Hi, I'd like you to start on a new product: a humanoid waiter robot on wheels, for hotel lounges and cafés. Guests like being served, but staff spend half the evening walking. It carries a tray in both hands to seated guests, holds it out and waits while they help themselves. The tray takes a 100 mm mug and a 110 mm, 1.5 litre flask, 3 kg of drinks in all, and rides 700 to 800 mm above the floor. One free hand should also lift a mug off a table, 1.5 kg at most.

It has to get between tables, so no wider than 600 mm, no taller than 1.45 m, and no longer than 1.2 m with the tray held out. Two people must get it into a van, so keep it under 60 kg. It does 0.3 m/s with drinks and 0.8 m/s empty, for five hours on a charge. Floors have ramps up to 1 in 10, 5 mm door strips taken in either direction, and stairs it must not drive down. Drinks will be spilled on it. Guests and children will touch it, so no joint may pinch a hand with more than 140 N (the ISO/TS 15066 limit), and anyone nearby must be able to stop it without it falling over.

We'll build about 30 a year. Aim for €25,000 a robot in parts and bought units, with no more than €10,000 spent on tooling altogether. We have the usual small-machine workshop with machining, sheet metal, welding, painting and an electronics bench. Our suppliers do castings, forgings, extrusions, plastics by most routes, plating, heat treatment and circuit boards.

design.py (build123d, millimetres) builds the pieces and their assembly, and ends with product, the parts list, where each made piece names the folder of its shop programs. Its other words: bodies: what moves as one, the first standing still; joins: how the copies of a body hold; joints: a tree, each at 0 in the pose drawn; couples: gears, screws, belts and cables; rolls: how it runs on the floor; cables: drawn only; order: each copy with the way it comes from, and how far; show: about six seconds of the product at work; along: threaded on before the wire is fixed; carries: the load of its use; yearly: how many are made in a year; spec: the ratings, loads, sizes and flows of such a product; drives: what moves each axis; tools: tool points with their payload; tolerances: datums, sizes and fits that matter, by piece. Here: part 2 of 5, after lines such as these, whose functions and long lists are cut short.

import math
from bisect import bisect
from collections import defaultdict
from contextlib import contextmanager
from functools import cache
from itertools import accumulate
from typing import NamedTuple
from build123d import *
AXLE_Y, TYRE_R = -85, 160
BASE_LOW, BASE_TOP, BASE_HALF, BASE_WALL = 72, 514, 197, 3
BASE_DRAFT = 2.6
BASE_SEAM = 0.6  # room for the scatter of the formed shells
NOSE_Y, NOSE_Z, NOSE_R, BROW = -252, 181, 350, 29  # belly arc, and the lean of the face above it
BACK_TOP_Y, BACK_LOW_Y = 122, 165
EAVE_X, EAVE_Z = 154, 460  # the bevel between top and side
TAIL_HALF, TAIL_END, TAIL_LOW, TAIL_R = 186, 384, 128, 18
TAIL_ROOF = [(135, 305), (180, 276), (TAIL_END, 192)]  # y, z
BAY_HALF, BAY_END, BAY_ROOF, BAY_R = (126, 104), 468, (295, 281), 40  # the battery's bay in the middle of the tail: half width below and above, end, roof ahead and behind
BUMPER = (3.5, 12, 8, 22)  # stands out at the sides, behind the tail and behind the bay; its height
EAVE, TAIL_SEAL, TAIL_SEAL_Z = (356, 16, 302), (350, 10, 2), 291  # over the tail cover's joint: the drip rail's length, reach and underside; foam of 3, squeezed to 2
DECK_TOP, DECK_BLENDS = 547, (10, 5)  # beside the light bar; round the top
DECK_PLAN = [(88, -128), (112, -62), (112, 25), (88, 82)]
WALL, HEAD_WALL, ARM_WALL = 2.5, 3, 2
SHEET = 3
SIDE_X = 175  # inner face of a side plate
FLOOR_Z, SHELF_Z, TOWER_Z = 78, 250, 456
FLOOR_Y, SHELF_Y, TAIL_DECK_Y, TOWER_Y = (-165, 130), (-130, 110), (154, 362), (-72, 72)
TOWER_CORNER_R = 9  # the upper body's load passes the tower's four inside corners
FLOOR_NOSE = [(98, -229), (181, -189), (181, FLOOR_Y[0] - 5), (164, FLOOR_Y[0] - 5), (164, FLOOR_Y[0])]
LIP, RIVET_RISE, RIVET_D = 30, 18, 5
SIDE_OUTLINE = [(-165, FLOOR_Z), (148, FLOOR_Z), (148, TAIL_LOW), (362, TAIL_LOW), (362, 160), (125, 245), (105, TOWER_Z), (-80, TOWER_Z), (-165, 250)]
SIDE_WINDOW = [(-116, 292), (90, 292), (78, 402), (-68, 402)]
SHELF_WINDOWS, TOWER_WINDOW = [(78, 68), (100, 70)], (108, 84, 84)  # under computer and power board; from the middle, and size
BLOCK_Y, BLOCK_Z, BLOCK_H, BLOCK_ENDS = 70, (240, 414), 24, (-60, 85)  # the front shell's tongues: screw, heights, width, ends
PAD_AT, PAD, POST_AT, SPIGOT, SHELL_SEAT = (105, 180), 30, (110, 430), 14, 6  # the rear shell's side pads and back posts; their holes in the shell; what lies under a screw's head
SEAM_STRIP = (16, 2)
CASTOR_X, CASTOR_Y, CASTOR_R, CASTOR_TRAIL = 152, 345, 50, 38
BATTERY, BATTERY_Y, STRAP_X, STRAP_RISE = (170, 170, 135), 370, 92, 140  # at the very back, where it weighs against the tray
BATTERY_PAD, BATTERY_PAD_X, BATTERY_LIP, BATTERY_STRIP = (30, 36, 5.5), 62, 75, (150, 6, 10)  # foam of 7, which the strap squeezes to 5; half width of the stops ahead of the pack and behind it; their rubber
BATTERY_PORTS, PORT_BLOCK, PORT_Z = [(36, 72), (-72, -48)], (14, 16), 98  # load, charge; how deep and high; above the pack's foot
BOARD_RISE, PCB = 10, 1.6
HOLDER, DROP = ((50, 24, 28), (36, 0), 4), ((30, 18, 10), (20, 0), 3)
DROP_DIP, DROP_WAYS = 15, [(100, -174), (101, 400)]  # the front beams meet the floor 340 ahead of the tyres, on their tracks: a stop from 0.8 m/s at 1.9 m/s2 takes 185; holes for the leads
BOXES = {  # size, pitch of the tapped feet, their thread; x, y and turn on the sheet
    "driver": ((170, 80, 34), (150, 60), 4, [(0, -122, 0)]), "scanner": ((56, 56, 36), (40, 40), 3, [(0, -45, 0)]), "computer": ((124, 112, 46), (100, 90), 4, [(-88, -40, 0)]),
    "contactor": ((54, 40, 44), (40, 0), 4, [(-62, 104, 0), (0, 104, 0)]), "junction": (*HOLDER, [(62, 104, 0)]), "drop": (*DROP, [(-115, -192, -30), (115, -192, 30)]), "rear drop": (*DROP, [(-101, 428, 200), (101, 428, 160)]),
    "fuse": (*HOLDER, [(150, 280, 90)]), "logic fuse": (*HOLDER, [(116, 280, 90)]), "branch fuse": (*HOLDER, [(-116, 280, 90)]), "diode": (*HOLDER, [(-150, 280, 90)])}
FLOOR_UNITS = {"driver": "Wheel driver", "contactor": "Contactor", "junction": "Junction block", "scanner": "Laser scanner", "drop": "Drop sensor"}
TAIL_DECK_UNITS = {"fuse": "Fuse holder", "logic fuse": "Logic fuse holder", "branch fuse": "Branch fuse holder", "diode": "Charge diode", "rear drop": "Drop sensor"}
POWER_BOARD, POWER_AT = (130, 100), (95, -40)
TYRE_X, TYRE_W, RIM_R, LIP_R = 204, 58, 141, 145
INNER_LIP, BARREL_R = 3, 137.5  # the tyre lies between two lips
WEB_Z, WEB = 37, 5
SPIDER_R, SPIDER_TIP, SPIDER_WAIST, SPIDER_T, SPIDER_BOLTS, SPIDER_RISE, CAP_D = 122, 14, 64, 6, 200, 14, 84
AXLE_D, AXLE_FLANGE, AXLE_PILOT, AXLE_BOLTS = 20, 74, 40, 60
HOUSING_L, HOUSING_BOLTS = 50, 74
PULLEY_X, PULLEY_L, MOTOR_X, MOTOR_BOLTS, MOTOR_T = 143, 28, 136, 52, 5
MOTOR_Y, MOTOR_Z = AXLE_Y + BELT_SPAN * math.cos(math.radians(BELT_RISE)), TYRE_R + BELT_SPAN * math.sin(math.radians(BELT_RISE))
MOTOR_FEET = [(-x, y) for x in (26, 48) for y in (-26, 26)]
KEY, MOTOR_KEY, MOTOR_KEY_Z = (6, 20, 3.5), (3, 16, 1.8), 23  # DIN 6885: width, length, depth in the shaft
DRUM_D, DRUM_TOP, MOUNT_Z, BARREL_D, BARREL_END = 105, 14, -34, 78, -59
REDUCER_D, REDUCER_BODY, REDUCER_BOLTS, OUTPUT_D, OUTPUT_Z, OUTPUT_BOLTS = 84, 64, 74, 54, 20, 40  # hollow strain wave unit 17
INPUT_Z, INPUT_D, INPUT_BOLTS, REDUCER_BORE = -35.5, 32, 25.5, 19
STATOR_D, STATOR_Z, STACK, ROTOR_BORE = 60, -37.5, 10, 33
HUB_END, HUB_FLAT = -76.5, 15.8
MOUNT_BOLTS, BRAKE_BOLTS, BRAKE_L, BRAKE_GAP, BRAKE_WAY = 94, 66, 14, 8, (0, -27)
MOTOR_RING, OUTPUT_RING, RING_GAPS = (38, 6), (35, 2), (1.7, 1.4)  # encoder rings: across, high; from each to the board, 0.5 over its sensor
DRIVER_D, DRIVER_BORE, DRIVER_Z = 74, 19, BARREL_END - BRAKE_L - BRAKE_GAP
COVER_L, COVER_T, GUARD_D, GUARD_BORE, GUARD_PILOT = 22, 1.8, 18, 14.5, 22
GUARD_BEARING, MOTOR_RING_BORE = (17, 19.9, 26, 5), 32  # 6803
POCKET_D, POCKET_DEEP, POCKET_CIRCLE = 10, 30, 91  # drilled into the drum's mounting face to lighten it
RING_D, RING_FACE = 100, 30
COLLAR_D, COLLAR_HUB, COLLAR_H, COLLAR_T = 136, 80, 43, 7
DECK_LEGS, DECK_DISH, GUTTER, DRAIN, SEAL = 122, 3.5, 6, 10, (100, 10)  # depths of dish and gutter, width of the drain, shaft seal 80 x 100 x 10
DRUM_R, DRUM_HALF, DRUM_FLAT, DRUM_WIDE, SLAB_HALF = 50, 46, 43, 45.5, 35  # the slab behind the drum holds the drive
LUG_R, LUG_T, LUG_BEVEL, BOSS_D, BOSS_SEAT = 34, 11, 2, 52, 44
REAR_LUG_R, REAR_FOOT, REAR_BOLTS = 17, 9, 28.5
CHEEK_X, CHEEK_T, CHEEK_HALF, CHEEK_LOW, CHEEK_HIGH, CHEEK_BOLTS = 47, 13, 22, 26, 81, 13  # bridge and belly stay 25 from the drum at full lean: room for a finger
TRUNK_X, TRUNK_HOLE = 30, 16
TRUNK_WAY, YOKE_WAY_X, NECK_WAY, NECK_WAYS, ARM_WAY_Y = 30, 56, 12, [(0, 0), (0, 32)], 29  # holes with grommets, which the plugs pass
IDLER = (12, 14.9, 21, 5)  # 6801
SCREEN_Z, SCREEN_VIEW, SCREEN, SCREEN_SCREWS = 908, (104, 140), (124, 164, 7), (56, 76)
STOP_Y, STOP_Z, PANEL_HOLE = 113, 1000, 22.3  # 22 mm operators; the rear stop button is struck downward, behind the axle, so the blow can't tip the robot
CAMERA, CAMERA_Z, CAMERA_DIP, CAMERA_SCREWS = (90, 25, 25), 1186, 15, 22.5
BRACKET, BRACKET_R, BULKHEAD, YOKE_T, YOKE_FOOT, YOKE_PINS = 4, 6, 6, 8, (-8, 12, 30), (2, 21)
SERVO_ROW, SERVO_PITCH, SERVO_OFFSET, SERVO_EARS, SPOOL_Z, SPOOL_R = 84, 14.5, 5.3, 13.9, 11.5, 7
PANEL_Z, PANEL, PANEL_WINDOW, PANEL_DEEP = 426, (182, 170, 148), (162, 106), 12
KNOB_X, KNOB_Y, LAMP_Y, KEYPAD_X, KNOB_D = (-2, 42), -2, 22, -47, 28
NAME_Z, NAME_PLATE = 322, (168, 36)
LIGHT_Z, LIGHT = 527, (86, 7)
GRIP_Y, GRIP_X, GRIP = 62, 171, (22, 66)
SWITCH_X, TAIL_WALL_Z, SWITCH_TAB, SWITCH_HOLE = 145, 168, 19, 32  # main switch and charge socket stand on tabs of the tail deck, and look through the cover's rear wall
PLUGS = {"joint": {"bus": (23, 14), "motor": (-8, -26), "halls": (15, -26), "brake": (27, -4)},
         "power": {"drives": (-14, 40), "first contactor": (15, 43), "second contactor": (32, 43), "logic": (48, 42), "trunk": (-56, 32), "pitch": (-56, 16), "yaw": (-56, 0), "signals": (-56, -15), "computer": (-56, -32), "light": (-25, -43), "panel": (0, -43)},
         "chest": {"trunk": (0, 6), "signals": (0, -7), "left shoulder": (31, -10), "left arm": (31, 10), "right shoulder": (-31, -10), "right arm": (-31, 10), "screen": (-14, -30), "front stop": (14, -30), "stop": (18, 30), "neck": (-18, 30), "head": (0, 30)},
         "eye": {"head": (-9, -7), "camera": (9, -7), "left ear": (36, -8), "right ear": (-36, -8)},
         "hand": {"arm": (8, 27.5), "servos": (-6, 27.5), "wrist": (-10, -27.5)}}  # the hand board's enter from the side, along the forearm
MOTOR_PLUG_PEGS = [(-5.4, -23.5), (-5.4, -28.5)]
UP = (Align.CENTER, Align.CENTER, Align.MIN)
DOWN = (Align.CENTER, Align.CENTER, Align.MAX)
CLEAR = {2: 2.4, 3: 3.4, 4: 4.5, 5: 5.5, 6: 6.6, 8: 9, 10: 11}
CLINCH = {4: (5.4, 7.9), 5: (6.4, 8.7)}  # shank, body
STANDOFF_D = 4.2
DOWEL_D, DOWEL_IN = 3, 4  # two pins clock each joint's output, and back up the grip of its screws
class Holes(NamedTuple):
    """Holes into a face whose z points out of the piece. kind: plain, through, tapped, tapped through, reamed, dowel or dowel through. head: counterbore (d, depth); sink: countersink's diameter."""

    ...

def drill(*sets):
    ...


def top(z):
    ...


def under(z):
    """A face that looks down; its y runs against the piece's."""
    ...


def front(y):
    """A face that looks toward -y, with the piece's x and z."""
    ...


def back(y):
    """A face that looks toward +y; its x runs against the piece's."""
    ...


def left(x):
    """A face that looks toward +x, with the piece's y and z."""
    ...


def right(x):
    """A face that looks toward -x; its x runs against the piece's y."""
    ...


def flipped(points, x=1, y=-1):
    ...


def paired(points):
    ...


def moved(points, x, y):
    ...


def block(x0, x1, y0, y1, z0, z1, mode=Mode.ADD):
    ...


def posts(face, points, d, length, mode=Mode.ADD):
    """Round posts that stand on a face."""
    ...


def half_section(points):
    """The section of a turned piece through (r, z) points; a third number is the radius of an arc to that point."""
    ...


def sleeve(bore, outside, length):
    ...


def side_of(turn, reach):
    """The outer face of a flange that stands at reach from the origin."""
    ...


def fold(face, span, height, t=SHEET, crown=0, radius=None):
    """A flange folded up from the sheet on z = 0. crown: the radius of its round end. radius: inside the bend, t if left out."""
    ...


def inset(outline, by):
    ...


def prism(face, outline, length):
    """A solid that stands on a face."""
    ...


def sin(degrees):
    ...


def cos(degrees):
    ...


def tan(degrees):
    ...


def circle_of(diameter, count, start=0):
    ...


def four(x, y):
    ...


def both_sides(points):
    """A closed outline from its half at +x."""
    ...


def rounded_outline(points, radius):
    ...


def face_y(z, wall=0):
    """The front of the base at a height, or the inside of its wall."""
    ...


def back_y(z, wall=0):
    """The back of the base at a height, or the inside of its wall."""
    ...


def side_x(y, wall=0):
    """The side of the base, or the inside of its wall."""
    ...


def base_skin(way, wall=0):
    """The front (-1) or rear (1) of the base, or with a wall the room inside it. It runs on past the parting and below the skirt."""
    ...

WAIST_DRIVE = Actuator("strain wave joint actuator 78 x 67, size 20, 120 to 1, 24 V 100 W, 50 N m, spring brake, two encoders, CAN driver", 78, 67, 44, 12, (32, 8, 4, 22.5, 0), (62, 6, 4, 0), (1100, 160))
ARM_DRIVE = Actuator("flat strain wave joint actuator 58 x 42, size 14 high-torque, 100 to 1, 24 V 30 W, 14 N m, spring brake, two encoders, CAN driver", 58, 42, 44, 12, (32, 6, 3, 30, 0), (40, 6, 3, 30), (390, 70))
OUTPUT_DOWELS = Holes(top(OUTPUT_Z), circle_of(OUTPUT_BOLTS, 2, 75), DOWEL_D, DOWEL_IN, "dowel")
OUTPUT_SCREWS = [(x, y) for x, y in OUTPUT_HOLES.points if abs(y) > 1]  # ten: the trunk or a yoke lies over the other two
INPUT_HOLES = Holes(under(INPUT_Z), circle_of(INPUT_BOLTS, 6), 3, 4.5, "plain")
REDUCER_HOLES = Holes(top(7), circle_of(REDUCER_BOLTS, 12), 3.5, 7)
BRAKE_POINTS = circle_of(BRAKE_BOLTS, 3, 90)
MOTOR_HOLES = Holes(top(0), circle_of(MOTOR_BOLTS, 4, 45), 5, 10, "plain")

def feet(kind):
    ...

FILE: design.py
def make_drop_sensor():
    """It hangs by its face on z = 0, and looks toward -y."""
    x, y, z = DROP[0]
    lenses = Plane((0, -y / 2, 0), x_dir=(1, 0, 0), z_dir=(0, -cos(DROP_DIP), sin(DROP_DIP)))
    with BuildPart() as sensor:
        Box(x, y, z, align=UP)
        split(bisect_by=lenses, keep=Keep.BOTTOM)
        drill(feet("drop"), Holes(lenses, paired([(3, 0.7 * z)]), 4, 1, "plain"))
    return sensor.part


def make_pad(size):
    with BuildPart() as pad:
        Box(*size)
    return pad.part


def make_battery():
    with BuildPart() as pack:
        Box(*BATTERY, align=UP)
        fillet(pack.edges().filter_by(Axis.Z), 6)
        for ends in BATTERY_PORTS:
            block(*ends, -BATTERY[1] / 2 - PORT_BLOCK[0], 0, PORT_Z - PORT_BLOCK[1] / 2, PORT_Z + PORT_BLOCK[1] / 2)
    return pack.part


BATTERY_SPACER = [Holes(face, [(0, 0)], 5, 14, "plain") for face in (top(STRAP_RISE), under(0))]


def make_battery_spacer():
    with BuildPart() as post:
        Cylinder(5, STRAP_RISE, align=UP)
        drill(*BATTERY_SPACER)
    return post.part


def make_panel_unit(kind):
    """A 22 mm operator or socket; the panel's face lies on z = 0."""
    head = {"stop": [(15, 0), (15, 6), (9, 6), (9, 14), (20, 14), (20, 20), (12, 26), (0, 27)], "switch": [(15, 0), (15, 5), (12, 8), (0, 8)], "socket": [(15, 0), (15, 3), (12, 3), (12, 10), (11, 11), (0, 11)]}[kind]
    with BuildPart() as unit:
        revolve(half_section([(0, -38), (10, -38), (10, -18), (11, -18), (11, 0), *head]), Axis.Z)
        if kind == "switch":
            block(-3, 3, -14, 14, 7, 22)
    return unit.part


def make_potentiometer():
    with BuildPart() as pot:
        Cylinder(8.5, 9, align=DOWN)
        Cylinder(3.5, 6.5, align=UP)
        Cylinder(3.05, 7, align=UP, mode=Mode.SUBTRACT)
        block(-7, 7, -15, -6, -4, -2.5)
    return pot.part


def make_potentiometer_shaft():
    with BuildPart() as shaft:
        with Locations((0, 0, 0.1)):
            Cylinder(3, 15, align=UP)
        block(-4, 4, 1.5, 4, 7, 16, Mode.SUBTRACT)  # 6 mm shaft with a flat
    return shaft.part


def make_grommet(hole, wall):
    """Its flange lies on z = 0, and it is squeezed 3 % in its hole."""
    r = hole / 2
    with BuildPart() as grommet:
        revolve(half_section([(r - 1, -wall), (1.03 * r - 0.5, -wall), (1.03 * r, 0.5 - wall), (1.03 * r, 0), (1.24 * r, 0), (1.24 * r, 1), (r - 1, 1)]), Axis.Z)
    return grommet.part


def make_lamp():
    with BuildPart() as lamp:
        revolve(half_section([(0, 0), (2.9, 0), (2.9, 1), (2.5, 1), (2.5, 6.1), (0, 8.6, -2.5)]), Axis.Z)
        with GridLocations(2.54, 1, 2, 1):
            Box(0.5, 0.5, 4, align=DOWN)
    return lamp.part


def make_keypad():
    with BuildPart() as pad:
        with BuildSketch():
            RectangleRounded(26, 26, 3)
        extrude(amount=1.5)
        with BuildSketch(top(1.5)):
            with GridLocations(12, 12, 2, 2):
                RectangleRounded(10, 10, 2)
        extrude(amount=1.2)
    return pad.part


def make_light_bar():
    with BuildPart() as bar:
        with BuildSketch(top(1)):
            SlotOverall(*LIGHT)
        extrude(amount=-7)
        with Locations((0, 0, 1)), GridLocations(LIGHT[0] / 3, 0, 2, 1):  # three fields
            Box(1.5, LIGHT[1], 1, align=DOWN, mode=Mode.SUBTRACT)
    return bar.part


def make_screen():
    with BuildPart() as screen:
        Box(*SCREEN[:2], 2, align=DOWN)
        Box(SCREEN[0] - 22, SCREEN[1] - 22, SCREEN[2], align=DOWN)
        drill(Holes(top(0), four(*SCREEN_SCREWS), 3.2, 2))
    return screen.part


CAMERA_HOLES = Holes(under(0), paired([(CAMERA_SCREWS, 0)]), 3, 5, "plain")


def make_camera():
    with BuildPart() as camera:
        with BuildSketch():
            SlotOverall(*CAMERA[:2])
        extrude(amount=CAMERA[2])
        drill(CAMERA_HOLES, Holes(top(CAMERA[2]), [(-32, 0), (-8, 0), (18, 0), (32, 0)], 9, 1, "plain"))
    return camera.part


def make_speaker():
    with BuildPart() as speaker:
        revolve(half_section([(0, -5), (7, -5), (7, -2.5), (14, -2), (14, 0), (12.5, 0), (5, -1.4), (0, -0.8)]), Axis.Z)
    return speaker.part


HORN_FLATS = 3.2
SERVO_HORN = Holes(top(SPOOL_Z + 2), [(0, 0)], 2, 5.5, "plain")


def make_finger_servo():
    """The ears' underside lies on z = 0, the output on the z axis."""
    with BuildPart() as servo:
        block(-6.05, 6.05, SERVO_OFFSET - 11.4, SERVO_OFFSET + 11.4, -16, 6.8)
        block(-6.05, 6.05, SERVO_OFFSET - 16.2, SERVO_OFFSET + 16.2, 0, 2)
        Cylinder(5.8, SPOOL_Z - 1, align=UP)
        drill(Holes(top(SPOOL_Z - 1), [(0, 0)], 5, 4, "plain"), Holes(top(2), [(0, SERVO_OFFSET + way * SERVO_EARS) for way in (1, -1)], 2.4, 2))
    return servo.part


def make_finger_servo_output():
    with BuildPart() as spline:
        with Locations(SERVO_HORN.face):
            Cylinder(2.4, 6.9, align=DOWN)
        for side in (1, -1):
            block(side * HORN_FLATS / 2, side * 3, -3, 3, SPOOL_Z - 1, SPOOL_Z + 2, Mode.SUBTRACT)
        drill(SERVO_HORN)
    return spline.part


def make_mug():
    with BuildPart() as mug:
        revolve(half_section([(0, 0), (46, 0), (50, 4, -4), (50, 122), (45.5, 122, -2.3), (45.5, 7), (0, 7)]), Axis.Z)
        with BuildLine(Plane.XZ) as loop:
            FilletPolyline((48, 28), (78, 28), (78, 98), (48, 98), radius=18)
        with BuildSketch(left(48)):
            with Locations((0, 28)):
                Ellipse(10, 6)
        sweep(path=loop.line)
    return mug.part


def make_flask():
    with BuildPart() as flask:
        revolve(half_section([(0, 0), (53, 0), (54, 1), (54, 10), (55, 11), (55, 175), (48, 226, -190), (44, 226), (44, 220), (53.5, 175), (53.5, 14), (0, 14)]), Axis.Z)
    return flask.part


def make_flask_lid():
    with BuildPart() as lid:
        revolve(half_section([(0, -5), (43.9, -5), (43.9, 0), (48, 0), (48, 20), (46.5, 21), (48, 22), (48, 58), (38, 69, -12), (0, 71)]), Axis.Z)
        with BuildPart() as spout:
            block(30, 70, -24, 24, 22, 62)
            fillet(spout.edges(), 9)
        with BuildSketch(left(44)):  # latch
            with Locations((0, 18)):
                RectangleRounded(26, 20, 7)
        extrude(amount=14)
        posts(left(58), [(0, 15)], 9, 1.5)
        posts(top(60), [(56, 0)], 22, 3)  # thumb button
        posts(front(52), [(0, 38)], 16, 104)  # the bail's pivots
        with BuildLine(Plane.YZ) as bail:
            Line((-48, 36), (-48, 62))
            ThreePointArc((-48, 62), (0, 110), (48, 62))
            Line((48, 62), (48, 36))
        with BuildSketch(top(36)):
            with Locations((0, -48)):
                Rectangle(11, 4.5)
        sweep(path=bail.line)
    return lid.part


# ================================================================ chassis
def along(span, count):
    """Rivets along a flange."""
    return [span[0] + 15 + (span[1] - span[0] - 30) * k / (count - 1) for k in range(count)]


RIVETS = {"floor": (FLOOR_Z + RIVET_RISE, along(FLOOR_Y, 4)), "tail": (TAIL_LOW + RIVET_RISE, along(TAIL_DECK_Y, 4)), "shelf": (SHELF_Z + RIVET_RISE, along(SHELF_Y, 2)), "tower": (TOWER_Z - RIVET_RISE, along(TOWER_Y, 3))}
TAIL_SCREWS = [(172, 210), (290, 170)]  # above the rivets, so the cover's bosses slide past them
SHELL_NUTS = [PAD_AT, *((BLOCK_Y, z) for z in BLOCK_Z)]
HOUSING_POINTS = circle_of(HOUSING_BOLTS, 4, 45)
MOUNT_POINTS = circle_of(MOUNT_BOLTS, 6, 30)
LEG_POINTS = circle_of(DECK_LEGS, 4, 45)


def box_places(kind):
    return [Pos(x, y) * Rot(0, 0, turn) for x, y, turn in BOXES[kind][3]]


def box_points(kind):
    return [tuple((place * Pos(point)).position)[:2] for place in box_places(kind) for point in feet(kind).points]


def board_points(size, at=(0, 0)):
    return moved(four(size[0] / 2 - 4.5, size[1] / 2 - 4.5), *at)


def through(points, d, t=SHEET):
    return Holes(top(t), points, d, t)


def channel(span, kind):
    """The web and the two riveted flanges of a cross member."""
    block(2 * SHEET - SIDE_X, SIDE_X - 2 * SHEET, *span, 0, SHEET)
    for way in (1, -1):
        face = side_of(90 - 90 * way, SIDE_X)
        fold(face, sorted(way * y for y in span), LIP)
        drill(Holes(face, [(way * y, RIVET_RISE) for y in RIVETS[kind][1]], RIVET_D + 0.1, SHEET))


def make_side_plate():
    with BuildPart() as plate:
        with BuildSketch():
            add(rounded_outline(SIDE_OUTLINE, 6))
            add(rounded_outline(SIDE_WINDOW, 16), mode=Mode.SUBTRACT)
        extrude(amount=SHEET)
        drill(through([(y, z) for z, row in RIVETS.values() for y in row], RIVET_D + 0.1), through([(AXLE_Y, TYRE_R)], 56.2), through(moved(HOUSING_POINTS, AXLE_Y, TYRE_R), CLEAR[6]),
              through(SHELL_NUTS, CLINCH[5][0]), through(TAIL_SCREWS, CLINCH[4][0]))
    return plate.part


def make_floor_pan():
    with BuildPart() as pan:
        channel(FLOOR_Y, "floor")
        with BuildSketch():  # closes the floor under the nose
            Polygon(*both_sides(FLOOR_NOSE), align=None)
        extrude(amount=SHEET, dir=(0, 0, 1))
        block(-166, 166, FLOOR_Y[1], TAIL_DECK_Y[0] - 2 * SHEET, 0, SHEET)
        fold(side_of(90, TAIL_DECK_Y[0]), (-166, 166), TAIL_LOW - FLOOR_Z - 2)
        with BuildSketch():
            SlotOverall(60, 10)  # sensor leads
        extrude(amount=SHEET, mode=Mode.SUBTRACT)
        drill(*(through(box_points(kind), CLEAR[BOXES[kind][2]]) for kind in FLOOR_UNITS), through(paired(DROP_WAYS[:1]), NECK_WAY))
    return pan.part


LIP_Y = [BATTERY_Y + way * (BATTERY[1] / 2 + BATTERY_STRIP[1]) for way in (-1, 1)]  # a rubber strip lies between each lip and the pack
SWITCH_Y = TAIL_END - WALL - 0.5
SWITCH_SEATS = Holes(side_of(90, SWITCH_Y), paired([(SWITCH_X, TAIL_WALL_Z - TAIL_LOW)]), PANEL_HOLE, SHEET)


def make_tail_deck():
    """It carries all that is heavy and free to move back: both wheel motors and the battery."""
    root, end, bay = SWITCH_Y - 2 * SHEET, LIP_Y[1] - SHEET, BAY_HALF[0] - 6
    with BuildPart() as deck:
        channel(TAIL_DECK_Y, "tail")
        with BuildSketch():  # closes the floor under the tail cover
            Polygon(*both_sides([(SWITCH_X + SWITCH_TAB, TAIL_DECK_Y[1]), (SWITCH_X + SWITCH_TAB, root), (SWITCH_X - SWITCH_TAB, root), (SWITCH_X - SWITCH_TAB, root - 4), (bay, root - 4), (bay, end - 20), (bay - 18, end - 4), (BATTERY_LIP, end - 4), (BATTERY_LIP, end)]), align=None)
        extrude(amount=SHEET, dir=(0, 0, 1))
        block(-BATTERY_LIP - 4, BATTERY_LIP + 4, LIP_Y[0] - LIP - 4, LIP_Y[0] + SHEET, 0, SHEET, Mode.SUBTRACT)
        fold(side_of(270, SHEET - LIP_Y[0]), (-BATTERY_LIP, BATTERY_LIP), LIP)
        fold(side_of(90, LIP_Y[1] + SHEET), (-BATTERY_LIP, BATTERY_LIP), LIP)
        for x, rise in SWITCH_SEATS.points:
            fold(SWITCH_SEATS.face, (x - SWITCH_TAB, x + SWITCH_TAB), rise + SWITCH_TAB - 1)
        with BuildSketch():
            with Locations(*paired(moved(MOTOR_FEET, MOTOR_X + MOTOR_T, MOTOR_Y))):
                SlotCenterToCenter(8, CLEAR[5], rotation=90)  # these tension the belts
        extrude(amount=SHEET, mode=Mode.SUBTRACT)
        drill(through(paired([(CASTOR_X, CASTOR_Y)]), 10.2), through(paired([(STRAP_X, BATTERY_Y)]), CLEAR[5]), SWITCH_SEATS)
        drill(*(through(box_points(kind), CLEAR[BOXES[kind][2]]) for kind in TAIL_DECK_UNITS), through(paired(DROP_WAYS[1:]), NECK_WAY))
    return deck.part


def make_shelf():
    with BuildPart() as shelf:
        channel(SHELF_Y, "shelf")
        with BuildSketch():
            with Locations((0, 62)):
                RectangleRounded(280, 56, 14)
            for at, size in zip((BOXES["computer"][3][0][:2], POWER_AT), SHELF_WINDOWS):
                with Locations(at):
                    RectangleRounded(*size, 14)
        extrude(amount=SHEET, mode=Mode.SUBTRACT)
        drill(through(box_points("computer"), CLEAR[4]), through(board_points(POWER_BOARD, POWER_AT), STANDOFF_D))
    return shelf.part


TOWER_FLAT = (SIDE_X - 2 * SHEET, TOWER_Y[1] + TOWER_CORNER_R)  # to where its bends begin
TOWER_BACK, TOWER_LIP_X = TOWER_FLAT[1] + 2 * SHEET, TOWER_FLAT[0] - TOWER_CORNER_R
POST_NUTS = Holes(side_of(90, TOWER_BACK), paired([(POST_AT[0], TOWER_Z - POST_AT[1])]), CLINCH[5][0], SHEET)


def make_tower_bridge():
    """Drawn with its flanges up; it is fitted the other way round."""
    with BuildPart() as bridge:
        channel(TOWER_Y, "tower")
        with BuildSketch():
            Polygon(*four(*TOWER_FLAT), align=None)
            with Locations(*four(*TOWER_FLAT)):
                Circle(TOWER_CORNER_R, mode=Mode.SUBTRACT)
        extrude(amount=SHEET)
        for turn in (90, 270):
            fold(side_of(turn, TOWER_BACK), (-TOWER_LIP_X, TOWER_LIP_X), 40)
        with BuildSketch():
            with Locations(*paired([(TOWER_WINDOW[0], 0)])):
                RectangleRounded(*TOWER_WINDOW[1:], 20)
        extrude(amount=SHEET, mode=Mode.SUBTRACT)
        drill(through([(0, 0)], BARREL_D + 0.3), through(MOUNT_POINTS + LEG_POINTS, CLINCH[4][0]), POST_NUTS)
    return bridge.part


MOTOR_TAPS = Holes(top(MOTOR_T), MOTOR_FEET, 5, MOTOR_T, "tapped through")


def make_motor_bracket():
    """Of steel: the belt's peak pull twists it less than 0.2 degrees."""
    with BuildPart() as bracket:
        block(-58, -2 * MOTOR_T, -38, 38, 0, MOTOR_T)
        face, rise = side_of(0, 0), MOTOR_Z - TAIL_LOW - SHEET
        fold(face, (-38, 38), rise, MOTOR_T, crown=38)
        drill(MOTOR_TAPS, Holes(face, [(0, rise)], 32.2, MOTOR_T), Holes(face, moved(MOTOR_HOLES.points, 0, rise), CLEAR[5], MOTOR_T))
    return bracket.part


def make_battery_strap():
    with BuildPart() as strap:
        with BuildSketch():
            RectangleRounded(2 * STRAP_X + 17, 40, 8)
        extrude(amount=SHEET)
        drill(through(paired([(STRAP_X, 0)]), CLEAR[5]))
    return strap.part


def shell_screws(face, points, depth):
    """From a face outside the shell to the sheet that lies so deep under it."""
    return Holes(face, points, CLEAR[5], depth, head=(10.5, depth - SHELL_SEAT))


PLATE_X = SIDE_X + SHEET
SIDE_SCREW = shell_screws(left(BASE_HALF), [(0, 0)], BASE_HALF - PLATE_X)
BACK_SCREW = shell_screws(back(BACK_LOW_Y), [(0, 0)], BACK_LOW_Y - TOWER_BACK)


def make_shell_block():
    """A tongue of the front shell: it lies on the side plate and laps inside the rear shell. Its screw is at y = 0."""
    (first, last), wall = BLOCK_ENDS, lambda y, gap=0: (side_x(y, BASE_WALL + gap), y)
    plan = [wall(first), wall(0), wall(BASE_SEAM, 0.4), wall(last, 0.4), (PLATE_X + 2, last), (PLATE_X, last - 5), (PLATE_X, BLOCK_Y - 12), wall(BLOCK_Y - 30, 6), wall(0, 6), wall(first, 4)]
    with BuildPart() as tongue:
        with BuildSketch():
            Polygon(*moved(plan, 0, -BLOCK_Y), align=None)
        extrude(amount=BLOCK_H / 2, both=True)
        drill(SIDE_SCREW)
    return tongue.part


def make_shell_pad():
    first, last = PAD_AT[0] - PAD / 2, PAD_AT[0] + PAD / 2
    with BuildPart() as pad:
        with BuildSketch():
            Polygon(*moved([(side_x(first, BASE_WALL), first), (side_x(last, BASE_WALL), last), (PLATE_X, last), (PLATE_X, first + 5), (PLATE_X + 2, first)], 0, -PAD_AT[0]), align=None)
        extrude(amount=PAD / 2, both=True)
        posts(left(PLATE_X), [(0, 0)], SPIGOT - 0.4, side_x(PAD_AT[0]) - PLATE_X - 0.4)
        drill(SIDE_SCREW)
    return pad.part


def make_shell_post():
    inside = back_y(POST_AT[1], BASE_WALL)
    wall = Plane((0, inside, 0), x_dir=(1, 0, 0), z_dir=(0, 1, back_y(0) - back_y(1)))
    with BuildPart() as post:
        posts(back(TOWER_BACK), [(0, 0)], SPIGOT + 2, inside - TOWER_BACK)
        posts(back(inside - 5), [(0, 0)], PAD, 8)
        split(bisect_by=wall, keep=Keep.BOTTOM)
        posts(back(inside - 2), [(0, 0)], SPIGOT - 0.4, BASE_WALL + 1.4)
        drill(BACK_SCREW)
    return post.part


def make_seam_strip():
    """It seals the shells' seam from the deck down to the side."""
    with BuildPart() as strip:
        add(base_skin(1, BASE_WALL))
        add(base_skin(1, BASE_WALL + SEAM_STRIP[1]), mode=Mode.SUBTRACT)
        block(NECK_HOLE / 2 + 2, BASE_HALF, 0, SEAM_STRIP[0] / 2, EAVE_Z - 25, BASE_TOP, Mode.INTERSECT)
        mirror(about=Plane.XZ)
    return strip.part


# ================================================================ wheels
HOUSING_PROFILE = [(21, 12), (23.5, 12), (23.5, -2.5), (24, -3), (27.5, -3), (28, -2.5), (28, 0), (45, 0), (45, 8), (30, 8), (30, HOUSING_L - 1), (29, HOUSING_L), (24, HOUSING_L), (23.5, HOUSING_L - 0.5), (23.5, HOUSING_L - 14), (21, HOUSING_L - 14)]
HOUSING_TAPS = Holes(top(8), HOUSING_POINTS, 6, 8, "tapped through")


def make_bearing_housing():
    with BuildPart() as housing:
        revolve(half_section(HOUSING_PROFILE), Axis.Z)
        drill(HOUSING_TAPS)
    return housing.part


AXLE_END, AXLE_COLLAR, AXLE_FACE = PULLEY_X + 1, SIDE_X + SHEET + HOUSING_L, TYRE_X + WEB_Z  # measured from the robot's middle
AXLE_PROFILE = [(0, AXLE_END), (AXLE_D / 2 - 1, AXLE_END), (AXLE_D / 2, AXLE_END + 1), (AXLE_D / 2, AXLE_COLLAR), (13, AXLE_COLLAR), (13, AXLE_COLLAR + 4), (AXLE_FLANGE / 2, AXLE_COLLAR + 4), (AXLE_FLANGE / 2, AXLE_FACE),
                (AXLE_PILOT / 2 - 0.02, AXLE_FACE), (AXLE_PILOT / 2 - 0.02, AXLE_FACE + 4), (AXLE_PILOT / 2 - 1, AXLE_FACE + 5), (0, AXLE_FACE + 5)]
AXLE_TAPS = Holes(top(AXLE_FACE), circle_of(AXLE_BOLTS, 4, 45), 6, AXLE_FACE - AXLE_COLLAR - 4, "tapped through")
AXLE_END_TAP = Holes(under(AXLE_END), [(0, 0)], 6, 16, "tapped")
KEY_Z = PULLEY_X + PULLEY_L / 2 + 1


def make_axle():
    with BuildPart() as axle:
        revolve(half_section(AXLE_PROFILE), Axis.Z)
        with BuildSketch(left(AXLE_D / 2 - KEY[2])):
            with Locations((0, KEY_Z)):
                SlotOverall(KEY[1], KEY[0], rotation=90)
        extrude(amount=KEY[0], mode=Mode.SUBTRACT)
        drill(AXLE_TAPS, AXLE_END_TAP)
    return axle.part


RIM_PROFILE = [(AXLE_PILOT / 2, WEB_Z + 0.5), (AXLE_PILOT / 2 + 0.5, WEB_Z), (BARREL_R - 8, WEB_Z), (BARREL_R, WEB_Z - 8, 8), (BARREL_R, -INNER_LIP), (LIP_R - 2, -INNER_LIP), (LIP_R, 2 - INNER_LIP), (LIP_R, 0), (RIM_R, 0),
               (RIM_R, TYRE_W), (LIP_R, TYRE_W), (LIP_R, TYRE_W + 1), (LIP_R - 3, TYRE_W + 4, -3), (135, TYRE_W + 4), (130, TYRE_W - 1, -5), (130, WEB_Z + WEB + 8), (122, WEB_Z + WEB, 8), (AXLE_PILOT / 2, WEB_Z + WEB)]
RIM_BOLTS = Holes(top(WEB_Z + WEB), AXLE_TAPS.points, CLEAR[6], WEB)
RIM_TAPS = Holes(top(WEB_Z + WEB), circle_of(SPIDER_BOLTS, 3, 90), 5, WEB, "tapped through")


def make_rim():
    with BuildPart() as rim:
        revolve(half_section(RIM_PROFILE), Axis.Z)
        drill(RIM_BOLTS, RIM_TAPS)
    return rim.part


def make_spider():
    corner = lambda turn, across: (SPIDER_R * cos(turn) - across * sin(turn), SPIDER_R * sin(turn) + across * cos(turn))
    with BuildPart() as spider:
        with BuildSketch() as plan:
            with BuildLine():
                for turn in (90, 210, 330):
                    Line(corner(turn, -SPIDER_TIP), corner(turn, SPIDER_TIP))
                    ThreePointArc(corner(turn, SPIDER_TIP), (SPIDER_WAIST * cos(turn + 60), SPIDER_WAIST * sin(turn + 60)), corner(turn + 120, -SPIDER_TIP))
            make_face()
            fillet(plan.vertices(), 4)
            with PolarLocations(70, 3, 90):
                SlotOverall(36, 11, mode=Mode.SUBTRACT)
        extrude(amount=SPIDER_T)
        drill(through(RIM_TAPS.points, CLEAR[5], SPIDER_T), through([(0, 0)], CAP_D, SPIDER_T))
    return spider.part


def make_hub_cap():
    r = CAP_D / 2 - 0.1
    with BuildPart() as cap:
        revolve(half_section([(r, 0), (r + 3, 0), (r + 3, 1), (r - 2, 1), (32, -4), (0, 2, -90), (0, -0.5), (32, -6.5, 90), (r - 0.5, -6.5), (r, -6)]), Axis.Z)
    return cap.part

# ================================================================ covers of the base
ON_PANEL = Plane((0, face_y(PANEL_Z), PANEL_Z), x_dir=(1, 0, 0), z_dir=(0, -cos(BROW), sin(BROW)))
ON_LIGHT = Plane((0, face_y(LIGHT_Z) + 3, LIGHT_Z), x_dir=(1, 0, 0), z_dir=ON_PANEL.z_dir)
ROOF_LEAN = math.degrees(math.atan2(TAIL_ROOF[1][1] - TAIL_ROOF[2][1], TAIL_ROOF[2][0] - TAIL_ROOF[1][0]))
ON_SWITCH, ON_SOCKET = (back(SWITCH_Y).shift_origin((side * SWITCH_X, SWITCH_Y, TAIL_WALL_Z)) for side in (1, -1))
ON_BACK = Plane((0, back_y(TAIL_SEAL_Z), TAIL_SEAL_Z), x_dir=(-1, 0, 0), z_dir=(0, 1, back_y(0) - back_y(1)))
NECK_HOLE, AXLE_SLOT, TAIL_DOOR, WINDOW_R = 137, 76, (362, 283), 11  # the waist's hole; the slot behind each wheel; width and top of the opening under the tail


def formed_shell(way):
    add(base_skin(way))
    add(base_skin(way, BASE_WALL), mode=Mode.SUBTRACT)
    block(-300, 300, way * BASE_SEAM / 2, way * 300, BASE_LOW, 600, Mode.INTERSECT)
    posts(top(BASE_TOP - 20), [(0, 0)], NECK_HOLE, 40, Mode.SUBTRACT)


def make_base_front():
    with BuildPart() as shell:
        formed_shell(-1)
        with BuildSketch(front(-90)):
            with Locations((0, PANEL_Z)):
                RectangleRounded(*PANEL_WINDOW, WINDOW_R)
        extrude(amount=130, mode=Mode.SUBTRACT)
        with BuildSketch(Plane.YZ):
            with Locations((0, TYRE_R)):
                SlotCenterToCenter(-2 * AXLE_Y, AXLE_SLOT)
        extrude(amount=BASE_HALF + 1, both=True, mode=Mode.SUBTRACT)
    return shell.part


def grip_outline(side, play=0):
    with BuildSketch(top(EAVE_Z - 10), mode=Mode.PRIVATE) as outline:
        with Locations((side * GRIP_X, GRIP_Y)):
            RectangleRounded(GRIP[0] - 2 * play, GRIP[1] - 2 * play, 6 - play)
    return outline.sketch


SPIGOT_HOLES = [*(Holes(face, flipped([PAD_AT], face.x_dir.Y, 1), SPIGOT, 12) for face in (left(BASE_HALF), right(-BASE_HALF))), Holes(back(back_y(POST_AT[1]) + 3), paired([POST_AT]), SPIGOT, 8)]


def make_base_rear():
    with BuildPart() as shell:
        formed_shell(1)
        with BuildSketch(front(120)):
            with Locations((0, TAIL_DOOR[1] / 2)):
                RectangleRounded(*TAIL_DOOR, WINDOW_R)
        extrude(amount=-80, mode=Mode.SUBTRACT)
        for side in (1, -1):
            extrude(grip_outline(side), amount=80, mode=Mode.SUBTRACT)
        drill(*SPIGOT_HOLES)
    return shell.part


def make_grip_cup_left():
    """A finger hold for taking the cover off. Its flange bears on the shell's inside."""
    with BuildPart() as cup:
        extrude(grip_outline(1, 0.1), amount=80)
        add(base_skin(1), mode=Mode.INTERSECT)
        add(Pos(0, 0, -17) * base_skin(1), mode=Mode.SUBTRACT)
        with BuildPart():
            extrude(grip_outline(1, -5), amount=80)
            add(base_skin(1, BASE_WALL), mode=Mode.INTERSECT)
            add(base_skin(1, BASE_WALL + SEAM_STRIP[1]), mode=Mode.SUBTRACT)
        with BuildPart(mode=Mode.SUBTRACT):
            extrude(grip_outline(1, 2.5), amount=80)
            add(Pos(0, 0, -13) * base_skin(1), mode=Mode.SUBTRACT)
    return cup.part


def make_grip_cup_right():
    with BuildPart() as cup:
        add(mirror(make_grip_cup_left(), Plane.YZ, mode=Mode.PRIVATE))
    return cup.part


def tail_body(wall):
    roof = [(y, z - wall / cos(ROOF_LEAN)) for y, z in TAIL_ROOF]
    with BuildPart(mode=Mode.PRIVATE) as tail:
        with BuildSketch(Plane.YZ):
            Polygon((roof[0][0], TAIL_LOW - wall), (TAIL_END - wall, TAIL_LOW - wall), (TAIL_END - wall, roof[2][1] + wall * tan(ROOF_LEAN)), roof[1], roof[0], align=None)
        extrude(amount=TAIL_HALF - wall, both=True)
        fillet(tail.edges().filter_by(Axis.Z).group_by(Axis.Y)[-1], TAIL_R - wall)
        fillet([e for e in tail.edges() if e.bounding_box().min.Z > roof[2][1] - 5 and e.center().Y > roof[0][0] + 1 and (abs(e.center().X) > 100 or e.center().Y > 300)], 6 - wall)
    return tail.part


def bay_body(wall):
    (low, high), (ahead, behind), start = BAY_HALF, BAY_ROOF, TAIL_ROOF[0][0]
    with BuildPart(mode=Mode.PRIVATE) as bay:
        for z in (TAIL_LOW - wall, ahead + 5):
            with BuildSketch(top(z)) as plan:
                with Locations((0, start)):
                    Rectangle(2 * (low + (high - low) * (z - TAIL_LOW) / (behind - TAIL_LOW) - wall), BAY_END - wall - start, align=(Align.CENTER, Align.MIN))
                fillet(plan.vertices().group_by(Axis.Y)[-1], BAY_R - wall)
        loft(ruled=True)
        split(bisect_by=Plane((0, BAY_END, behind - wall), z_dir=(0, ahead - behind, BAY_END - start)), keep=Keep.BOTTOM)
        fillet([e for e in bay.faces().sort_by(Axis.Z)[-1].edges() if e.center().Y > start + 1], 8 - wall)
    return bay.part


TAIL_TIES = [Holes(face, flipped(TAIL_SCREWS, face.x_dir.Y, 1), CLEAR[4], TAIL_HALF - PLATE_X, head=(8.4, 2.5)) for face in (left(TAIL_HALF), right(-TAIL_HALF))]


def make_tail_cover():
    """It slides on from behind, under the drip rail and against the seal. No lead is tied to it."""
    aside, behind_tail, behind_bay, high = BUMPER
    with BuildPart() as tail:
        add([tail_body(0), bay_body(0)])
        for half_, end, radius in ((TAIL_HALF, TAIL_END + behind_tail, TAIL_R), (BAY_HALF[0], BAY_END + behind_bay, BAY_R)):
            with BuildPart() as bumper:
                block(-half_ - aside, half_ + aside, TAIL_END - 50, end, TAIL_LOW, TAIL_LOW + high)
                fillet(bumper.edges().filter_by(Axis.Z).group_by(Axis.Y)[-1], radius + 4)
                chamfer(bumper.edges().group_by(Axis.Z)[-1], 3)
        add([tail_body(WALL), bay_body(WALL)], mode=Mode.SUBTRACT)
        with Locations(*(Location(ties.face) * Pos(*point, -1) for ties in TAIL_TIES for point in ties.points)):
            Cone(6, 11, TAIL_HALF - PLATE_X - 1, align=DOWN)
        with BuildPart():  # the flange that presses the seal
            with Locations(ON_BACK):
                Box(2 * TAIL_HALF, 2 * TAIL_SEAL[1], TAIL_SEAL[2] + WALL, align=UP)
            add(tail_body(1), mode=Mode.INTERSECT)
            block(-200, 200, 100, 200, TAIL_DOOR[1], TAIL_DOOR[1] - 20, Mode.SUBTRACT)
        with Locations(ON_BACK):
            Box(TAIL_SEAL[0] + 4, 4 * TAIL_SEAL[1], 2 * TAIL_SEAL[2], mode=Mode.SUBTRACT)
        add(Pos(0, 0.5, 0) * base_skin(1), mode=Mode.SUBTRACT)
        with BuildSketch(back(BAY_END)):
            with Locations((0, TAIL_WALL_Z + 30)), GridLocations(14, 1, 9, 1):
                SlotOverall(48, 4, rotation=90)  # vents
        extrude(amount=-WALL, mode=Mode.SUBTRACT)
        drill(*TAIL_TIES, *(Holes(face.offset(4), [(0, 0)], SWITCH_HOLE, 5) for face in (ON_SWITCH, ON_SOCKET)))
    return tail.part


def make_drip_rail():  # sheds what runs down the back onto the tail's roof, behind the joint and below it
    length, reach, low = EAVE
    wall, nose = lambda z: (back_y(z) + 0.15, z), back_y(low) + reach  # a bead of sealing glue lies between rail and shell
    with BuildPart() as rail:
        with BuildSketch(Plane.YZ):
            Polygon(wall(low + 2), (nose - 2, low + 2), (nose - 2, low), (nose, low), (nose, low + 4), wall(low + 14), align=None)
        extrude(amount=length / 2, both=True)
        for x in (-length / 2, length / 2 - WALL):  # a dam at each end
            with BuildSketch(left(x)):
                Polygon(wall(low + 3), (nose, low + 3), (nose, low + 7), wall(low + 18), align=None)
            extrude(amount=WALL)
    return rail.part


DECK_SCREWS = Holes(top(DECK_TOP), LEG_POINTS, CLEAR[4], DECK_TOP - TOWER_Z, head=(8, DECK_TOP - TOWER_Z - 6))
SEAL_Z = DECK_TOP - DECK_DISH - SEAL[1] - 0.5


def deck_body(wall):
    with BuildPart(mode=Mode.PRIVATE) as deck:
        add(prism(top(BASE_TOP - 6 - wall), inset(rounded_outline(both_sides(DECK_PLAN), 12), wall + 0.01), DECK_TOP - BASE_TOP + 6))
        split(bisect_by=ON_LIGHT.offset(-wall), keep=Keep.BOTTOM)
        if not wall:
            fillet(deck.faces().sort_by(Axis.Y)[0].edges().filter_by(lambda edge: edge.bounding_box().size.Z > 10), DECK_BLENDS[0])
            fillet(deck.faces().sort_by(Axis.Z)[-1].edges(), DECK_BLENDS[1])
    return deck.part


def make_deck():
    with BuildPart() as deck:
        add(deck_body(0))
        add(deck_body(BASE_WALL), mode=Mode.SUBTRACT)
        posts(top(DECK_TOP - GUTTER - BASE_WALL), [(0, 0)], COLLAR_D + 20, GUTTER + BASE_WALL - 1)
        block(-DRAIN / 2 - BASE_WALL, DRAIN / 2 + BASE_WALL, 0, DECK_PLAN[-1][1] - 1, DECK_TOP - GUTTER - BASE_WALL, DECK_TOP - 1)
        posts(top(SEAL_Z - 2), [(0, 0)], SEAL[0] + 7, SEAL[1])
        with BuildSketch(ON_LIGHT.offset(-1)):
            SlotOverall(LIGHT[0] + 6, LIGHT[1] + 6)
        extrude(amount=-5)
        with BuildSketch(left(-150)):
            with Locations((0, BASE_TOP + BASE_SEAM / 2)):
                Polygon((0, 0), (-200, -200 * tan(BASE_DRAFT)), (0, -50), (200, -200 * tan(BASE_DRAFT)), align=None)
        extrude(amount=300, mode=Mode.SUBTRACT)
        posts(top(TOWER_Z), LEG_POINTS, 12, DECK_TOP - TOWER_Z - 4)
        with Locations((0, 0, DECK_TOP)):
            Cone(COLLAR_D / 2 + 3, COLLAR_D / 2 + 7, DECK_DISH, align=DOWN, mode=Mode.SUBTRACT)
        with Locations((0, 0, DECK_TOP - GUTTER)):  # a lip under the collar's rim, a gutter round it and a drain to the back
            add(sleeve(COLLAR_D - 5, COLLAR_D - 1, GUTTER - 1.8))
            add(sleeve(COLLAR_D - 1, COLLAR_D + 6, GUTTER), mode=Mode.SUBTRACT)
        block(-DRAIN / 2, DRAIN / 2, COLLAR_D / 2 + 1, DECK_PLAN[-1][1] + 1, DECK_TOP - GUTTER, DECK_TOP, Mode.SUBTRACT)
        drill(DECK_SCREWS, Holes(top(DECK_TOP - DECK_DISH), [(0, 0)], COLLAR_HUB + 3, 20, head=(SEAL[0], DECK_TOP - DECK_DISH - SEAL_Z)))
        with BuildSketch(ON_LIGHT.offset(1)):
            SlotOverall(LIGHT[0] + 0.2, LIGHT[1] + 0.2)
        extrude(amount=-9, mode=Mode.SUBTRACT)
    return deck.part


def make_light_trim():
    with BuildPart() as trim:
        with BuildSketch():
            SlotOverall(LIGHT[0] + 9, LIGHT[1] + 7)
            SlotOverall(LIGHT[0] + 0.4, LIGHT[1] + 0.4, mode=Mode.SUBTRACT)
        extrude(amount=1.5)
    return trim.part


def make_control_panel():
    wide, narrow, high = PANEL
    with BuildPart() as panel:
        add(prism(top(0), rounded_outline(both_sides([(narrow / 2, -high / 2), (wide / 2, high / 2)]), 9), 3))
        chamfer(panel.edges().group_by(Axis.Z)[-1], 1.5)
        for grow, floor, mode in ((2.5, -PANEL_DEEP - 2.5, Mode.ADD), (0, -PANEL_DEEP, Mode.SUBTRACT)):
            for z, less in ((0.01 if grow else 3, 0), (floor, 7)):
                with BuildSketch(top(z)):
                    with Locations((0, -4)):
                        RectangleRounded(154 + 2 * (grow - less), 96 + 2 * (grow - less), 11 + grow - less)
            loft(mode=mode)
        floor = top(-PANEL_DEEP)
        drill(Holes(floor, [(x, KNOB_Y) for x in KNOB_X], 7.2, 3), Holes(floor, [(x, LAMP_Y) for x in KNOB_X], 5.1, 3), Holes(floor, [(KEYPAD_X, KNOB_Y)], 10, 3))
        with BuildSketch(floor):  # the knobs' scales
            with Locations((KNOB_X[0], KNOB_Y)), PolarLocations(KNOB_D / 2 + 3.5, 11, 135, 270, endpoint=True):
                Rectangle(3, 1.2)
            with Locations((KNOB_X[1], KNOB_Y)), PolarLocations(KNOB_D / 2 + 4, 3, 180, 180, endpoint=True):
                Circle(1.3)
        extrude(amount=-0.6, mode=Mode.SUBTRACT)
    return panel.part


def make_knob():
    with BuildPart() as knob:
        Cone(KNOB_D / 2, KNOB_D / 2 - 2, 7, align=UP)
        with BuildSketch(top(7)):
            SlotOverall(KNOB_D - 5, 8.6, rotation=90)
        extrude(amount=9)
        fillet(knob.edges().group_by(Axis.Z)[-1], 2)
        Cylinder(7, 3.5, align=UP, mode=Mode.SUBTRACT)
        with BuildSketch():
            Circle(3.1)
            with Locations((0, 3.6)):
                Rectangle(8, 4, mode=Mode.SUBTRACT)
        extrude(amount=11.6, mode=Mode.SUBTRACT)
        Cylinder(3.8, 4.5, align=UP, mode=Mode.SUBTRACT)
    return knob.part


def make_name_plate():
    with BuildPart() as plate:
        with BuildSketch(left(-100)):
            with Locations((NOSE_Y + NOSE_R, NOSE_Z)):
                Circle(NOSE_R + 2.6)
                Circle(NOSE_R + 0.1, mode=Mode.SUBTRACT)
        extrude(amount=200)
        with BuildSketch(front(-150)):
            with Locations((0, NAME_Z)):
                RectangleRounded(*NAME_PLATE, 5)
        extrude(amount=120, mode=Mode.INTERSECT)
    return plate.part


# ================================================================ drive module
DRIVE_PROFILE = [(28.7, BARREL_END), (BARREL_D / 2 - 0.6, BARREL_END), (BARREL_D / 2, BARREL_END + 0.6), (BARREL_D / 2, MOUNT_Z), (DRUM_D / 2 - 1, MOUNT_Z), (DRUM_D / 2, MOUNT_Z + 1), (DRUM_D / 2, DRUM_TOP - 1),
                 (DRUM_D / 2 - 1, DRUM_TOP), (REDUCER_D / 2 + 0.4, DRUM_TOP), (REDUCER_D / 2 + 0.4, 0), (REDUCER_BODY / 2 + 0.5, 0), (REDUCER_BODY / 2 + 0.01, -0.5), (REDUCER_BODY / 2 + 0.01, -29.5),
                 (STATOR_D / 2 + 0.5, -29.5), (STATOR_D / 2 + 0.02, -30), (STATOR_D / 2 + 0.02, STATOR_Z - STACK), (28.7, STATOR_Z - STACK)]
DRIVE_TAPS = Holes(top(0), REDUCER_HOLES.points[::2], 3, 7, "tapped")
MOUNT_SCREWS = Holes(top(DRUM_TOP), MOUNT_POINTS, CLEAR[4], DRUM_TOP - MOUNT_Z, head=(7.4, 30))
BRAKE_TAPS = Holes(under(BARREL_END), flipped(BRAKE_POINTS), 3, 8, "tapped")
DRIVE_POCKETS = Holes(under(MOUNT_Z), [point for start in (-15, 0, 15) for point in circle_of(POCKET_CIRCLE, len(MOUNT_POINTS), start)], POCKET_D, POCKET_DEEP, "plain")


def make_drive_housing():
    """At the shoulders its drum is the black one that shows."""
    with BuildPart() as housing:
        revolve(half_section(DRIVE_PROFILE), Axis.Z)
        drill(DRIVE_TAPS, MOUNT_SCREWS, BRAKE_TAPS, DRIVE_POCKETS)
    return housing.part


HUB_STEP, GUARD_STEP = DRIVER_Z + RING_GAPS[0] + MOTOR_RING[1], DRIVER_Z - PCB - RING_GAPS[1]  # each encoder ring lies against a shoulder, square and at its gap
HUB_PROFILE = [(REDUCER_BORE / 2, HUB_END), (MOTOR_RING_BORE / 2 - 0.4, HUB_END), (MOTOR_RING_BORE / 2 - 0.02, HUB_END + 0.4), (MOTOR_RING_BORE / 2 - 0.02, HUB_STEP), (ROTOR_BORE / 2 - 0.02, HUB_STEP),
               (ROTOR_BORE / 2 - 0.02, STATOR_Z + 0.5), (19, STATOR_Z + 0.5), (19, INPUT_Z + 2), (INPUT_D / 2 + 0.4, INPUT_Z + 2),
               (INPUT_D / 2 + 0.01, INPUT_Z + 1.6), (INPUT_D / 2 + 0.01, INPUT_Z), (REDUCER_BORE / 2, INPUT_Z)]
HUB_HOLES = Holes(under(HUB_END), INPUT_HOLES.points, 3.2, INPUT_Z - HUB_END)
HUB_FLAT_L = 17


def make_rotor_hub():
    with BuildPart() as hub:
        revolve(half_section(HUB_PROFILE), Axis.Z)
        block(-10, 10, HUB_FLAT, 20, HUB_END, HUB_END + HUB_FLAT_L, Mode.SUBTRACT)  # drives the brake disc
        drill(HUB_HOLES)
    return hub.part


GUARD_END, GUARD_SEAT_R = BARREL_END - BRAKE_L - COVER_L, GUARD_BEARING[0] / 2 - 0.01
GUARD_PROFILE = [(GUARD_BORE / 2, GUARD_END + 0.5), (GUARD_BORE / 2 + 0.5, GUARD_END), (GUARD_SEAT_R - 0.3, GUARD_END), (GUARD_SEAT_R, GUARD_END + 0.3), (GUARD_SEAT_R, GUARD_STEP), (GUARD_D / 2, GUARD_STEP),
                 (GUARD_D / 2, OUTPUT_Z - 2), (14.48, OUTPUT_Z - 2), (14.48, OUTPUT_Z), (GUARD_PILOT / 2 - 0.2, OUTPUT_Z), (GUARD_PILOT / 2 - 0.2, OUTPUT_Z + 3.5), (GUARD_PILOT / 2 - 0.7, OUTPUT_Z + 4),
                 (GUARD_D / 2, OUTPUT_Z + 4), (GUARD_BORE / 2, OUTPUT_Z + 1)]


def make_guard_tube():
    """Turns with the output, shields the cables from the spinning bore, and carries the absolute disc. A bearing next to the disc takes the cables' side load."""
    with BuildPart() as tube:
        revolve(half_section(GUARD_PROFILE), Axis.Z)
    return tube.part


def make_encoder_ring(bore, size):
    with BuildPart() as ring:
        add(sleeve(bore, *size))
        chamfer(ring.edges().filter_by(GeomType.CIRCLE).sort_by(SortBy.RADIUS)[:2], 0.2)
    return ring.part


def make_joint_board():
    with BuildPart() as board:
        Cylinder(DRIVER_D / 2, PCB, align=UP)
        drill(through(BRAKE_POINTS, 3.2, PCB), through([(0, 0)], DRIVER_BORE, PCB), through(MOTOR_PLUG_PEGS, 1.7, PCB))
    return board.part


COVER_SCREWS = Holes(top(COVER_L), BRAKE_POINTS, CLEAR[3], COVER_L, head=(6.2, 3))
COVER_BOSS = COVER_L - COVER_T - GUARD_BEARING[3]


def make_drive_cover():
    with BuildPart() as cover:
        Cylinder(BARREL_D / 2, COVER_L, align=UP)
        chamfer(cover.edges().group_by(Axis.Z)[-1], 0.8)
        Cylinder(DRIVER_D / 2 + 0.4, COVER_L - COVER_T, align=UP, mode=Mode.SUBTRACT)
        posts(top(BRAKE_GAP + PCB), BRAKE_POINTS, 7.5, COVER_L - BRAKE_GAP - PCB - 1)
        posts(top(COVER_L - 5), BRAKE_POINTS, 9.6, 4)
        posts(top(COVER_BOSS), [(0, 0)], GUARD_BEARING[2] + 5, GUARD_BEARING[3] + 1)
        drill(Holes(under(COVER_BOSS), [(0, 0)], GUARD_BEARING[1] + 2, COVER_L - COVER_BOSS, head=(GUARD_BEARING[2] + 0.2, GUARD_BEARING[3])))  # the glue sets with the bearing on the tube
        drill(COVER_SCREWS, Holes(top(COVER_L), [PLUGS["joint"]["bus"]], 15, 2))
    return cover.part


RING_PROFILE = [(GUARD_PILOT / 2, OUTPUT_Z + 0.5), (GUARD_PILOT / 2 + 0.5, OUTPUT_Z), (REDUCER_BODY / 2 + 12, OUTPUT_Z), (REDUCER_BODY / 2 + 12, DRUM_TOP + 1), (RING_D / 2 - 1, DRUM_TOP + 1), (RING_D / 2, DRUM_TOP + 2), (RING_D / 2, RING_FACE - 7),
                (RING_D / 2 - 1, RING_FACE - 6), (RING_D / 2 - 1, RING_FACE - 1.5), (RING_D / 2 - 2.5, RING_FACE), (GUARD_PILOT / 2 + 3, RING_FACE), (GUARD_PILOT / 2, RING_FACE - 3)]
YOKE_Y = ARM_DRIVE.length / 2
RING_SCREWS = Holes(top(RING_FACE), OUTPUT_SCREWS, CLEAR[3], RING_FACE - OUTPUT_Z, head=(6, 4))
RING_YOKE = Holes(under(OUTPUT_Z), [(side * (YOKE_Y + YOKE_T / 2), -z) for side in (1, -1) for z in YOKE_FOOT], CLEAR[4], RING_FACE - OUTPUT_Z, head=(8, 4.5))
RING_DOWELS = Holes(under(OUTPUT_Z), flipped(OUTPUT_DOWELS.points), DOWEL_D, DOWEL_IN, "dowel")
RING_PINS = Holes(top(RING_FACE), [(side * (YOKE_Y + YOKE_T / 2), z) for side in (1, -1) for z in YOKE_PINS], 4, RING_FACE - OUTPUT_Z, "dowel through")


def make_shoulder_ring():
    """Drilled for a left or a right yoke."""
    with BuildPart() as ring:
        revolve(half_section(RING_PROFILE), Axis.Z)
        drill(RING_SCREWS, RING_YOKE, RING_DOWELS, RING_PINS)
    return ring.part


# ================================================================ waist
COLLAR_PROFILE = [(GUARD_PILOT / 2, 0.5), (GUARD_PILOT / 2 + 0.5, 0), (COLLAR_HUB / 2 - 2.3, 0), (COLLAR_HUB / 2, 6), (COLLAR_HUB / 2, COLLAR_H - COLLAR_T), (COLLAR_D / 2 - 1, COLLAR_H - COLLAR_T), (COLLAR_D / 2, COLLAR_H - COLLAR_T + 1),
                  (COLLAR_D / 2, COLLAR_H - 1.5), (COLLAR_D / 2 - 1.5, COLLAR_H), (GUARD_PILOT / 2, COLLAR_H)]
LUG_BOLTS = 18
COLLAR_SCREWS = Holes(top(COLLAR_H), OUTPUT_SCREWS, CLEAR[3], COLLAR_H, head=(6, COLLAR_H - 26))
COLLAR_LUGS = Holes(under(COLLAR_H - COLLAR_T), paired([(LUG_BOLTS, DRUM_HALF + LUG_T / 2)]), CLEAR[5], COLLAR_T, sink=11.2)
COLLAR_TAPS = Holes(top(COLLAR_H), paired([(REAR_BOLTS, DRUM_HALF + LUG_T / 2)]), 5, COLLAR_T, "tapped through")
COLLAR_DOWELS = Holes(under(0), flipped(OUTPUT_DOWELS.points), DOWEL_D, DOWEL_IN, "dowel")
COLLAR_SLOT = (TRUNK_X + 3, 12, 28)  # length, width, depth: the trunk cable's way


def make_collar():
    with BuildPart() as collar:
        revolve(half_section(COLLAR_PROFILE), Axis.Z)
        with BuildSketch(top(COLLAR_H)):
            with Locations((TRUNK_X / 2, 0)):
                SlotCenterToCenter(TRUNK_X, COLLAR_SLOT[1])
        extrude(amount=-COLLAR_SLOT[2], mode=Mode.SUBTRACT)
        drill(COLLAR_SCREWS, COLLAR_LUGS, COLLAR_TAPS, COLLAR_DOWELS)
    return collar.part


LUG_POINTS = four(9, 13)
LUG_SEAT = Holes(top(LUG_T), [(0, 0)], BOSS_SEAT, 5, "plain")
LUG_SCREWS = Holes(top(LUG_T - 5), LUG_POINTS, CLEAR[4], LUG_T - 5)
LUG_TAPS = Holes(front(-DRUM_FLAT), paired([(LUG_BOLTS, LUG_T / 2)]), 5, 11, "tapped")


def make_waist_lug():
    with BuildPart() as lug:
        with BuildSketch():
            Circle(LUG_R)
            with Locations((0, -DRUM_FLAT / 2)):
                Rectangle(2 * LUG_R, DRUM_FLAT)
        extrude(amount=LUG_T)
        chamfer(lug.edges().group_by(Axis.Z)[-1], LUG_BEVEL)
        drill(LUG_SEAT, LUG_SCREWS, LUG_TAPS)
    return lug.part


REAR_SCREWS = Holes(top(LUG_T), LUG_POINTS, CLEAR[4], LUG_T, head=(8, 5))
REAR_FEET = Holes(back(REAR_FOOT - DRUM_FLAT), paired([(REAR_BOLTS, LUG_T / 2)]), 6, REAR_FOOT)


def make_rear_lug():  # it is slid up to the drum, and then screwed down through wide holes
    with BuildPart() as lug:
        with BuildSketch() as plan:
            Polygon(*both_sides([(LUG_R, -DRUM_FLAT), (LUG_R, REAR_FOOT - DRUM_FLAT), (REAR_LUG_R, REAR_FOOT - DRUM_FLAT), (REAR_LUG_R, REAR_LUG_R + 4)]), align=None)
            fillet([v for v in plan.vertices() if abs(v.X) < REAR_LUG_R + 1], 6.5)
        extrude(amount=LUG_T)
        drill(REAR_SCREWS, REAR_FEET)
    return lug.part


BOSS_PROFILE = [(0, -0.6), (BOSS_SEAT / 2 - 2, -0.6), (BOSS_SEAT / 2 - 2, -4), (BOSS_SEAT / 2 - 0.6, -4), (BOSS_SEAT / 2 - 0.05, -3.4), (BOSS_SEAT / 2 - 0.05, 0), (BOSS_D / 2, 0), (BOSS_D / 2, 2), (BOSS_D / 2 - 9, 9, -11), (0, 10)]


def make_waist_boss():
    with BuildPart() as boss:
        revolve(half_section(BOSS_PROFILE), Axis.Z)
    return boss.part


DRIVE_SEAT = WAIST_DRIVE.length - CHEEK_X
DRUM_TAPS = [Holes(face, LUG_POINTS, 4, 6, "tapped") for face in (front(-DRUM_HALF), back(DRUM_HALF))]
DRUM_SCREWS = Holes(left(DRUM_WIDE), WAIST_DRIVE.rear_points(), CLEAR[4], DRUM_WIDE - DRIVE_SEAT, head=(8, DRUM_WIDE - DRIVE_SEAT - 12))
DRUM_BORE = Holes(right(-DRUM_WIDE), [(0, 0)], WAIST_DRIVE.d + 0.1, DRUM_WIDE + DRIVE_SEAT, "plain", sink=WAIST_DRIVE.d + 1.1)
DRUM_IDLER = Holes(left(DRUM_WIDE), [(0, 0)], 17, DRUM_WIDE - DRIVE_SEAT, head=(IDLER[2], IDLER[3]), sink=IDLER[2] + 1)
DRUM_TRUNK = Holes(top(DRUM_FLAT), [(TRUNK_X, 0)], TRUNK_HOLE, 2 * DRUM_FLAT)
DRUM_FLARE = Holes(top(DRUM_FLAT), [(TRUNK_X + 2, 0)], 20, 28, "plain")  # the trunk bends in it as the waist leans
DRUM_PLUG = Holes(under(-DRUM_FLAT), [(4, 0)], 18, 6)  # under the drive's sockets
